**Product:** cylindrical roller bearing for the pinion shaft of a tractor gearbox

**Who needs it and why**
- Gearbox builders and repair shops replace this bearing as a unit. It sits in a fixed space, so more life must come from inside that space.

**What it fits**
- Shaft seat 35 mm k5, shoulder 44 mm across
- Housing seat 80 mm H7, shoulder bore 71 mm
- Width 21 mm; fillets of R1.5 at both seats
- Boundary sizes to ISO 15, limits to ISO 492 class Normal

**Loads and duty**
- 10 kN radial at 3,000 rpm for at least 3,000 hours (L10, ISO 281)
- Shocks of 30 kN radial, with a static safety factor of at least 2 (ISO 76)
- 2 kN of steady thrust, always toward the same side
- The other way, the shaft needs at least 0.7 mm of free float, to take up the gearbox's tolerances

**Environment**
- Gear oil up to 100 °C; the gearbox has its own seals
- The inner part runs up to 15 °C hotter than the outer and must not bind
- Two years in a carton without rust

**Handling**
- Arrives and is fitted as one unit; nothing may drop out when it is tipped or turned over

**Volume and cost**
- 50,000 a year
- Factory cost of €8 or less, packed

**Who makes it**
- A mid-sized rolling-bearing maker with presswork, forging, cold forming, plastics moulding, turning, several kinds of heat treatment, grinding, honing and coating. Regular suppliers provide steel in all usual forms, cages, seals, springs and fasteners.

---

## What the duty asks for

3,000 hours at 3,000 rpm is 540 million turns. At 10 kN, a roller bearing needs a dynamic rating of 10 × 540^0.3 = 66 kN. The 30 kN shock with a safety factor of 2 needs a static rating of 60 kN. Bore, outside diameter and width are fixed, so the freedom left is how the 22.5 mm between shaft and housing and the 21 mm of width are divided, and how much of the circle is filled with rollers.

The thrust acts one way only. The other way the shaft must float, yet the bearing must stay together in the hand.

## Filling the circle

| Choice | Option | Result |
|---|---|---|
| Spacing | Cage, 12 rollers of 12.8 mm | 2.2 mm between rollers for the bars; 59 kN static and about 2,600 h: fails both |
| | Cage, 13 rollers | Only 1.0 mm between rollers, before pocket clearance |
| | **No cage, 14 rollers** | 69 kN static, 3,800 h, one kind of piece fewer |
| Roller size, no cage | 16 of 11.2 mm | About 4% less dynamic rating, and 100,000 more rollers a year |
| | **14 of 12.8 mm** | Walls of 5 mm inside and 4.7 mm outside |
| Closing the open side | Second solid outer rib | Leaves 8.2 mm between the ribs for a 12.8 mm roller, so it needs a filling slot |
| | Stock 70 mm circlip | 2.5 mm thick; its 2.65 mm groove and 0.8 mm of float use up the 3.5 mm beside the rollers |
| | **Thin split ring of flat wire** | Fits, and leaves 1.4 mm of steel outside the groove |

The raceways are 45 and 70.65 mm across, and the rollers stand on a 57.8 mm circle. Neighbouring centres are 57.825 × sin(180°/14) = 12.87 mm apart. That leaves 0.07 mm a gap, or 0.94 mm round the circle. Rollers of 12.9 mm on the same inner raceway would not fit.

The price of leaving out the cage is rubbing. Neighbours turn the same way, so their surfaces meet in opposite directions. At 3,000 rpm each roller spins at about 6,400 rpm within the set, and neighbours slide past each other at about 8.6 m/s. Gear oil has to carry that.

## Ratings and contact

The inner raceway is the shorter one, 12.04 mm between its grinding reliefs. ISO 76 gives 44 × (1 − 12.8/57.8) × 14 × 12.04 × 12.8 = 74 kN static; ISO 281 gives 75 kN dynamic. I rate the bearing at 69 and 71 kN. Life is then (71/10)^(10/3) = 688 million turns, or 3,800 hours.

The most loaded roller carries about 5 × 10 kN / 14 = 3.6 kN. If only its straight middle 7 mm carries this, the pressure on the inner raceway is about 1,900 MPa. A plain cylinder would press hardest at the raceway's edges, so each end has a tangent crown of R120 over 3.5 mm. It has dropped 2.52²/240 = 0.026 mm where the inner raceway ends.

## Thrust one way, float the other

The inner ring has a rib on each side. They stand 14.04 mm apart and guide the 14 mm rollers with 0.04 mm of play. The outer ring has one rib. Thrust goes from an inner rib through the rollers to the outer rib. The inner rib has the shorter root: sheared all round, it sees 2,000 / (π × 45 × 3.48) = 4.1 MPa; if five rollers carried it all, about 11 MPa. Bending governs: with those five pressing at the rib's tip, its root sees 6 × 2,000 × 2.8 / (π × 45 × 5/14 × 3.48²) = 55 MPa, or about 110 MPa if the relief's notch doubles it. Hardened 100Cr6 stands several hundred.

The ribs lean back 0.25° so that oil is drawn in, and their edges are chamfered. After all corners, flat meets flat over 1.0 mm at the outer rib and 1.8 mm at the inner ribs.

On the open side, the split ring sits in a groove 72 mm across and 1.3 mm wide. From rib to ring the rollers can slide 0.82 mm with the ring at the inner wall of its groove, and 0.92 mm with it at the outer wall. The ring is a stop for handling and takes no working thrust.

It is coiled to 74 mm so that it presses into the groove. Squeezing it to pass the 70.65 mm raceway bends it to about 320 MPa, which spring steel stands, as it yields above 1,000 MPa. Closing from its fitted size takes 4.2 mm of its 5.5 mm gap.

## Clearance when tight and hot

On a k5 seat the inner ring is 0.002 to 0.025 mm tight. The tightest fit swells the raceway by 0.025 × 35/45 = 0.019 mm. If the rollers run as hot as the inner ring, a difference of 15 °C takes another 12×10⁻⁶ × 15 × 70.65 = 0.013 mm. From a clearance of 0.050 mm, which sorting the rollers maintains, 0.018 mm remains; from 0.045 mm, the low end of class C3, 0.013 mm.

## Pieces and how they are made

| Piece | Count | Material | Process | What it asks of the shape |
|---|---|---|---|---|
| Outer ring | 1 | 100Cr6 | Turned from tube, hardened through, ground, oiled | Groove cut while soft; relief at the rib's root |
| Inner ring | 1 | 100Cr6 | The same | Relief at both ribs |
| Roller | 14 | 100Cr6 | Cropped wire, cold-pressed, tumbled, hardened through, ground, oiled | Rounded corners, no undercuts |
| Retaining ring | 1 | Spring steel | Hard flat wire coiled on edge, cut, deburred, oiled | One section all round, no lugs |

The cost aim settles several of these. Through-hardening steel avoids the long furnace time of carburising, and these walls harden through in oil. Tube arrives with most of the bore already open. At 700,000 a year, rollers repay a pressing die, where turning would make chips of good steel. Coiled wire wastes none of the disc that a stamped ring leaves behind.

Hardening moves the steel by more than the fits allow, so every face that fits or rolls is ground afterwards. Each relief is 1 mm wide and 0.3 mm deep, and gives the wheel room to run out. Nothing is bought finished; tube and wire come from suppliers.

## Putting it together

1. Gauge the raceways and pick a roller group that gives the clearance.
2. Lay the inner ring flat and set 14 rollers in its channel, held by grease.
3. Lower the outer ring over them, open side first, until it lies flat as well.
4. Turn the bearing over and push the retaining ring through a tapered sleeve into its groove.
5. Check clearance and running, oil and pack.

## Check against the brief

| Target | Verdict |
|---|---|
| Boundary sizes and limits | Met on the drawing: bore 34.988 to 35.000, outside 79.987 to 80.000, width 20.88 to 21.00 mm |
| Seat fillets R1.5, shoulders 44 and 71 mm | Met: corners of 1.6 mm at the bore and 2 mm outside; both shoulders bear on flat faces |
| 3,000 h at 10 kN | Met by calculation for the radial load: 3,800 h; what the steady thrust takes off is to be tested |
| Static factor 2 at 30 kN | Met: 69/30 = 2.3 |
| 3,000 rpm | To be tested, for heat where the rollers rub |
| 2 kN thrust | Strength met: about 110 MPa at the rib's root, against several hundred; heat at the ribs not met by the usual catalogue formula, which allows less than 1.5 kN at 3,000 rpm under 10 kN |
| Float 0.7 mm | Met on the drawing: at least 0.82 mm |
| No binding at 15 °C difference | Met by calculation: at least 0.013 mm left on the tightest shaft seat |
| Gear oil up to 100 °C | To be tested |
| Stays in one unit | Met by the ribs and retaining ring; a drop is to be tested |
| Two years without rust | To be tested with the preserving oil |
| 50,000 a year | Processes chosen for it; capacity to be confirmed |
| €8 | Not costed; served by no cage, tube, through-hardening, pressed rollers and a wire ring |

Weak spots that remain:
- Thrust toward the retaining ring is not allowed, so the bearing must be fitted the right way round. The outer ring needs a mark for the thrust side, which isn't in the model yet.
- Heat at the ribs limits the steady thrust. With its factors for a caged bearing in oil, the usual catalogue formula allows 1.5 × 69 × 10⁴ / (3,000 × (35 + 80)) − 0.15 × 10 = 1.5 kN, and a full complement is allowed less. The 2 kN needs oil fed through the bearing to carry the heat off, proven by test, or a separate thrust bearing on the shaft.
- Near 69 kN the crown is used up and the raceway's edges start to carry load.
- The outer ring's 0.5 mm lead-in catches only rollers that stand about 1 mm out, so they need care at assembly. A sleeve that holds them in during step 3 has yet to be designed.
- The bands on bore and outside are narrow, and both need gauging.

design.py (build123d, millimetres) builds the pieces and their assembly, and ends with product, the parts list, where each made piece names the folder of its shop programs. Its other words: bodies: what moves as one, the first standing still; joins: how the copies of a body hold; joints: a tree, each at 0 in the pose drawn; lifted: off the floor for this move; stops: copies that meet at the end of a range; couples: gears, screws, belts and cables; order: each copy with the way it comes from, and how far; show: about six seconds of the product at work; planet: wheels on a carrier; part_of: the larger machine; yearly: how many are made in a year; spec: the ratings, loads, sizes and flows of such a product; tolerances: datums, sizes and fits that matter, by piece.

FILE: design.py
"""Full-complement cylindrical roller bearing, 35 x 80 x 21, lying with its outer rib up."""
from math import radians, sqrt, tan

from build123d import *


# Mounting faces, to ISO 15 dimension series 03
BORE = 35  # for a shaft seat 35 k5
OUTSIDE = 80  # for a housing seat 80 H7
WIDTH = 21
BORE_BAND, OUTSIDE_BAND, WIDTH_BAND = [-0.012, 0], [-0.013, 0], [-0.12, 0]  # limits of ISO 492, class Normal

# Mounting corners, over the 1.5 that ISO 15 and ISO 582 ask; each clears a seat's fillet of R1.5
BORE_CHAMFER = 1.6
OUTSIDE_CHAMFER = 2

# Rollers
ROLLERS = 14
ROLLER_D = 12.8
ROLLER_L = 14
ROLLER_CORNER = 0.7
CROWN_R, CROWN_L = 120, 3.5  # a tangent arc at each end of the rolling face unloads the raceways' edges
FIRST_ROLLER = -80  # degrees from +x

# Raceways and ribs
INNER_RACE = 45
CLEARANCE = 0.05  # radial clearance, class C3, kept by sorting the rollers
END_PLAY = 0.04  # of the rollers between the inner ribs
INNER_RIB = 50.4
OUTER_RIB = 66.8
INNER_RIB_CHAMFER = 0.2
OUTER_RIB_CHAMFER = 0.4
RIB_EDGE = 0.15  # chamfer of each rib on the rollers' side
LAYBACK = 0.25  # degrees; the ribs lean away from the roller ends, so that oil is drawn in
LEAD_IN = 0.5  # at the open end of the outer raceway
RELIEF_W, RELIEF_R = 1, 0.5  # grinding relief at each rib, with a ramp of 45 degrees
PITCH_D = INNER_RACE + ROLLER_D + CLEARANCE / 2
OUTER_RACE = INNER_RACE + 2 * ROLLER_D + CLEARANCE
RIB_W = (WIDTH - ROLLER_L - END_PLAY) / 2
ROLLER_Z = (WIDTH - ROLLER_L) / 2

# Retaining ring of flat wire, and its groove
WIRE_W, WIRE_T = 2.3, 1.2
GROOVE_D, GROOVE_W = 72, 1.3
RING_FREE_D = 74  # as coiled, so that it presses into the groove
RING_GAP = 9  # degrees as fitted; lets it close to pass the raceway, and a roller's end bridges it
GROOVE_SETBACK = 0.8  # from the roller ends, so that the shaft floats clear of the ring
GROOVE_Z = ROLLER_Z - GROOVE_SETBACK - GROOVE_W
RING_R = (GROOVE_D - WIRE_W) / 2


def corners(sketch, *places):
    """The corners of a half section at the given (radius, height) places."""
    return [sketch.vertices().sort_by_distance((r, z, 0))[0] for r, z in places]


def rib_width(height):
    """A rib's width at this height over its raceway. It is RIB_W where the roller's end bears."""
    return RIB_W - (height - ROLLER_CORNER) * tan(radians(LAYBACK))


def roller_radius(z):
    """The rolling face's radius within a crown, at this distance from the roller's end."""
    return ROLLER_D / 2 - CROWN_R + sqrt(CROWN_R**2 - (CROWN_L - z)**2)


def make_outer_ring():
    race, rib, outside = OUTER_RACE / 2, OUTER_RIB / 2, OUTSIDE / 2
    tip, root = (rib, WIDTH - rib_width(race - rib)), (race + RELIEF_W, WIDTH - rib_width(-RELIEF_W))
    with BuildPart() as ring:
        with BuildSketch(Plane.XZ) as section:
            Polygon((race, 0), (outside, 0), (outside, WIDTH), (rib, WIDTH), tip, root, (race, WIDTH - RIB_W - RELIEF_W), align=None)
            fillet(corners(section, root), RELIEF_R)
            chamfer(corners(section, tip), RIB_EDGE)
            chamfer(corners(section, (outside, 0), (outside, WIDTH)), OUTSIDE_CHAMFER)
            chamfer(corners(section, (rib, WIDTH)), OUTER_RIB_CHAMFER)
            chamfer(corners(section, (race, 0)), LEAD_IN)
            with Locations((0, GROOVE_Z)):
                Rectangle(GROOVE_D / 2, GROOVE_W, align=Align.MIN, mode=Mode.SUBTRACT)
        revolve(axis=Axis.Z)
    return ring.part


def make_inner_ring():
    bore, race, rib = BORE / 2, INNER_RACE / 2, INNER_RIB / 2
    tip, root = (rib, rib_width(rib - race)), (race - RELIEF_W, rib_width(-RELIEF_W))
    with BuildPart() as ring:
        with BuildSketch(Plane.XZ) as section:
            Polygon((bore, 0), (rib, 0), tip, root, (race, RIB_W + RELIEF_W), (race, WIDTH / 2), (bore, WIDTH / 2), align=None)
            fillet(corners(section, root), RELIEF_R)
            chamfer(corners(section, tip), RIB_EDGE)
            chamfer(corners(section, (bore, 0)), BORE_CHAMFER)
            chamfer(corners(section, (rib, 0)), INNER_RIB_CHAMFER)
        revolve(axis=Axis.Z)
        mirror(about=Plane.XY.offset(WIDTH / 2))  # the second rib
    return ring.part


def make_roller():
    bottom, top = (roller_radius(0), 0), (roller_radius(0), ROLLER_L)
    with BuildPart() as roller:
        with BuildSketch(Plane.XZ) as section:
            with BuildLine():
                middle = Line((ROLLER_D / 2, CROWN_L), (ROLLER_D / 2, ROLLER_L - CROWN_L))
                RadiusArc(top, middle @ 1, CROWN_R)
                RadiusArc(middle @ 0, bottom, CROWN_R)
                Polyline(bottom, (0, 0), (0, ROLLER_L), top)
            make_face()
            fillet(corners(section, bottom, top), ROLLER_CORNER)
        revolve(axis=Axis.Z)
    return roller.part


def make_retaining_ring():
    with BuildPart() as ring:
        with BuildSketch(Plane.XZ):
            with Locations((RING_R, WIRE_T / 2)):
                Rectangle(WIRE_W, WIRE_T)
        revolve(axis=Axis.Z, revolution_arc=360 - RING_GAP)
    return ring.part


# Each roller's direction from the axis, by its number
WAYS = {n + 1: Vector(1, 0, 0).rotate(Axis.Z, FIRST_ROLLER + n * 360 / ROLLERS) for n in range(ROLLERS)}
SEATS = {n: way * PITCH_D / 2 + Vector(0, 0, ROLLER_Z) for n, way in WAYS.items()}

# Seen from the housing, the roller set goes round at 0.39 of the shaft's speed.
ORBIT = INNER_RACE / OUTER_RACE
SPIN = -INNER_RACE / ROLLER_D
# The rollers and the inner ring float along the axis, from the retaining ring to the outer rib
TO_RING, TO_RIB = GROOVE_Z + WIRE_T - ROLLER_Z, END_PLAY / 2

if __name__ == "__main__":
    roller = make_roller()
    assembly = Compound(children=[
        Location() * make_outer_ring(),  # Outer ring-1
        Location() * make_inner_ring(),  # Inner ring-1
        *[Location(seat) * roller for seat in SEATS.values()],  # Roller
        Location((0, 0, GROOVE_Z)) * make_retaining_ring(),  # Retaining ring-1
    ])

STEEL = "bearing steel 100Cr6"
UP = [0, 0, 1]
product = {
    "name": "Full-complement cylindrical roller bearing 35 x 80 x 21",
    "yearly": 50000,
    "part_of": "tractor gearbox",
    "pieces": {
        "Outer ring": {"folder": "outer_ring", "material": STEEL, "finish": "steel"},
        "Inner ring": {"folder": "inner_ring", "material": STEEL, "finish": "steel"},
        "Roller": {"folder": "roller", "material": STEEL, "finish": "steel"},
        "Retaining ring": {"folder": "retaining_ring", "material": "spring steel", "finish": "steel"},
    },
    "bodies": {
        "outer": ["Outer ring-1", "Retaining ring-1"],
        "inner": ["Inner ring-1"],
        "roller set": ["Roller-1"],
        **{f"roller {n}": [f"Roller-{n}"] for n in SEATS if n > 1},
    },
    "joins": [["Retaining ring-1", "Outer ring-1", "snap"]],
    "joints": [
        {"name": "orbit", "type": "turn-slide", "on": "outer", "moves": "roller set", "at": [0, 0, WIDTH / 2], "axis": UP,
         "range": {"slide": [TO_RING, TO_RIB]}, "lifted": True},
        # The inner ring also has END_PLAY on the rollers, and these can close up round the circle
        {"name": "shaft", "type": "hinge", "on": "roller set", "moves": "inner", "at": [0, 0, WIDTH / 2], "axis": UP},
        *[{"name": f"spin {n}", "type": "hinge", "on": "roller set", "moves": f"roller {n}", "at": seat, "axis": UP} for n, seat in SEATS.items() if n > 1],
    ],
    "stops": [
        {"joint": "orbit.slide", "at": TO_RING, "between": ["Roller-2", "Retaining ring-1"]},  # for handling only
        {"joint": "orbit.slide", "at": TO_RIB, "between": ["Roller-2", "Outer ring-1"]},  # carries the thrust
    ],
    # The rollers are driven by traction under the shaft's load; the bearing has no preload of its own
    "couples": [
        {"follows": "orbit.turn", "drive": "shaft", "ratio": ORBIT, "friction": True, "planet": True, "between": ["Roller-2", "Outer ring-1"]},
        *[{"follows": f"spin {n}", "drive": "shaft", "ratio": SPIN, "friction": True, "planet": True, "between": [f"Roller-{n}", "Inner ring-1"]} for n in SEATS if n > 1],
    ],
    "order": [
        {"put": ["Inner ring-1"]},
        # Grease holds the rollers in the channel until the outer ring is on
        *[{"put": [f"Roller-{n}"], "from": way, "travel": 20} for n, way in WAYS.items()],
        {"put": ["Outer ring-1"], "from": UP, "travel": 25},
        # The bearing is turned over, and the ring is squeezed shut through a tapered sleeve on its way in
        {"put": ["Retaining ring-1"], "from": [0, 0, -1], "travel": 10},
    ],
    "show": [{"move": {"shaft": 720 / (1 + ORBIT)}, "seconds": 6, "steady": True}],
    "tolerances": {
        "Outer ring": {"features": [{"at": [OUTSIDE / 2, 0, WIDTH / 2], "size": OUTSIDE_BAND}]},
        "Inner ring": {"features": [{"at": [BORE / 2, 0, WIDTH / 2], "size": BORE_BAND}]},
    },
    "spec": {
        "size": [OUTSIDE, OUTSIDE, WIDTH],
        "grams": 510,
        # Rated 71 kN dynamic (ISO 281) and 69 kN static (ISO 76); a pinion shaft's radial load, and its thrust toward the outer rib
        "loads": [{"on": "Inner ring-1", "newtons": 10000, "way": [0, -1, 0], "at": [0, -BORE / 2, WIDTH / 2]},
                  {"on": "Inner ring-1", "newtons": 2000, "way": UP}],
    },
}
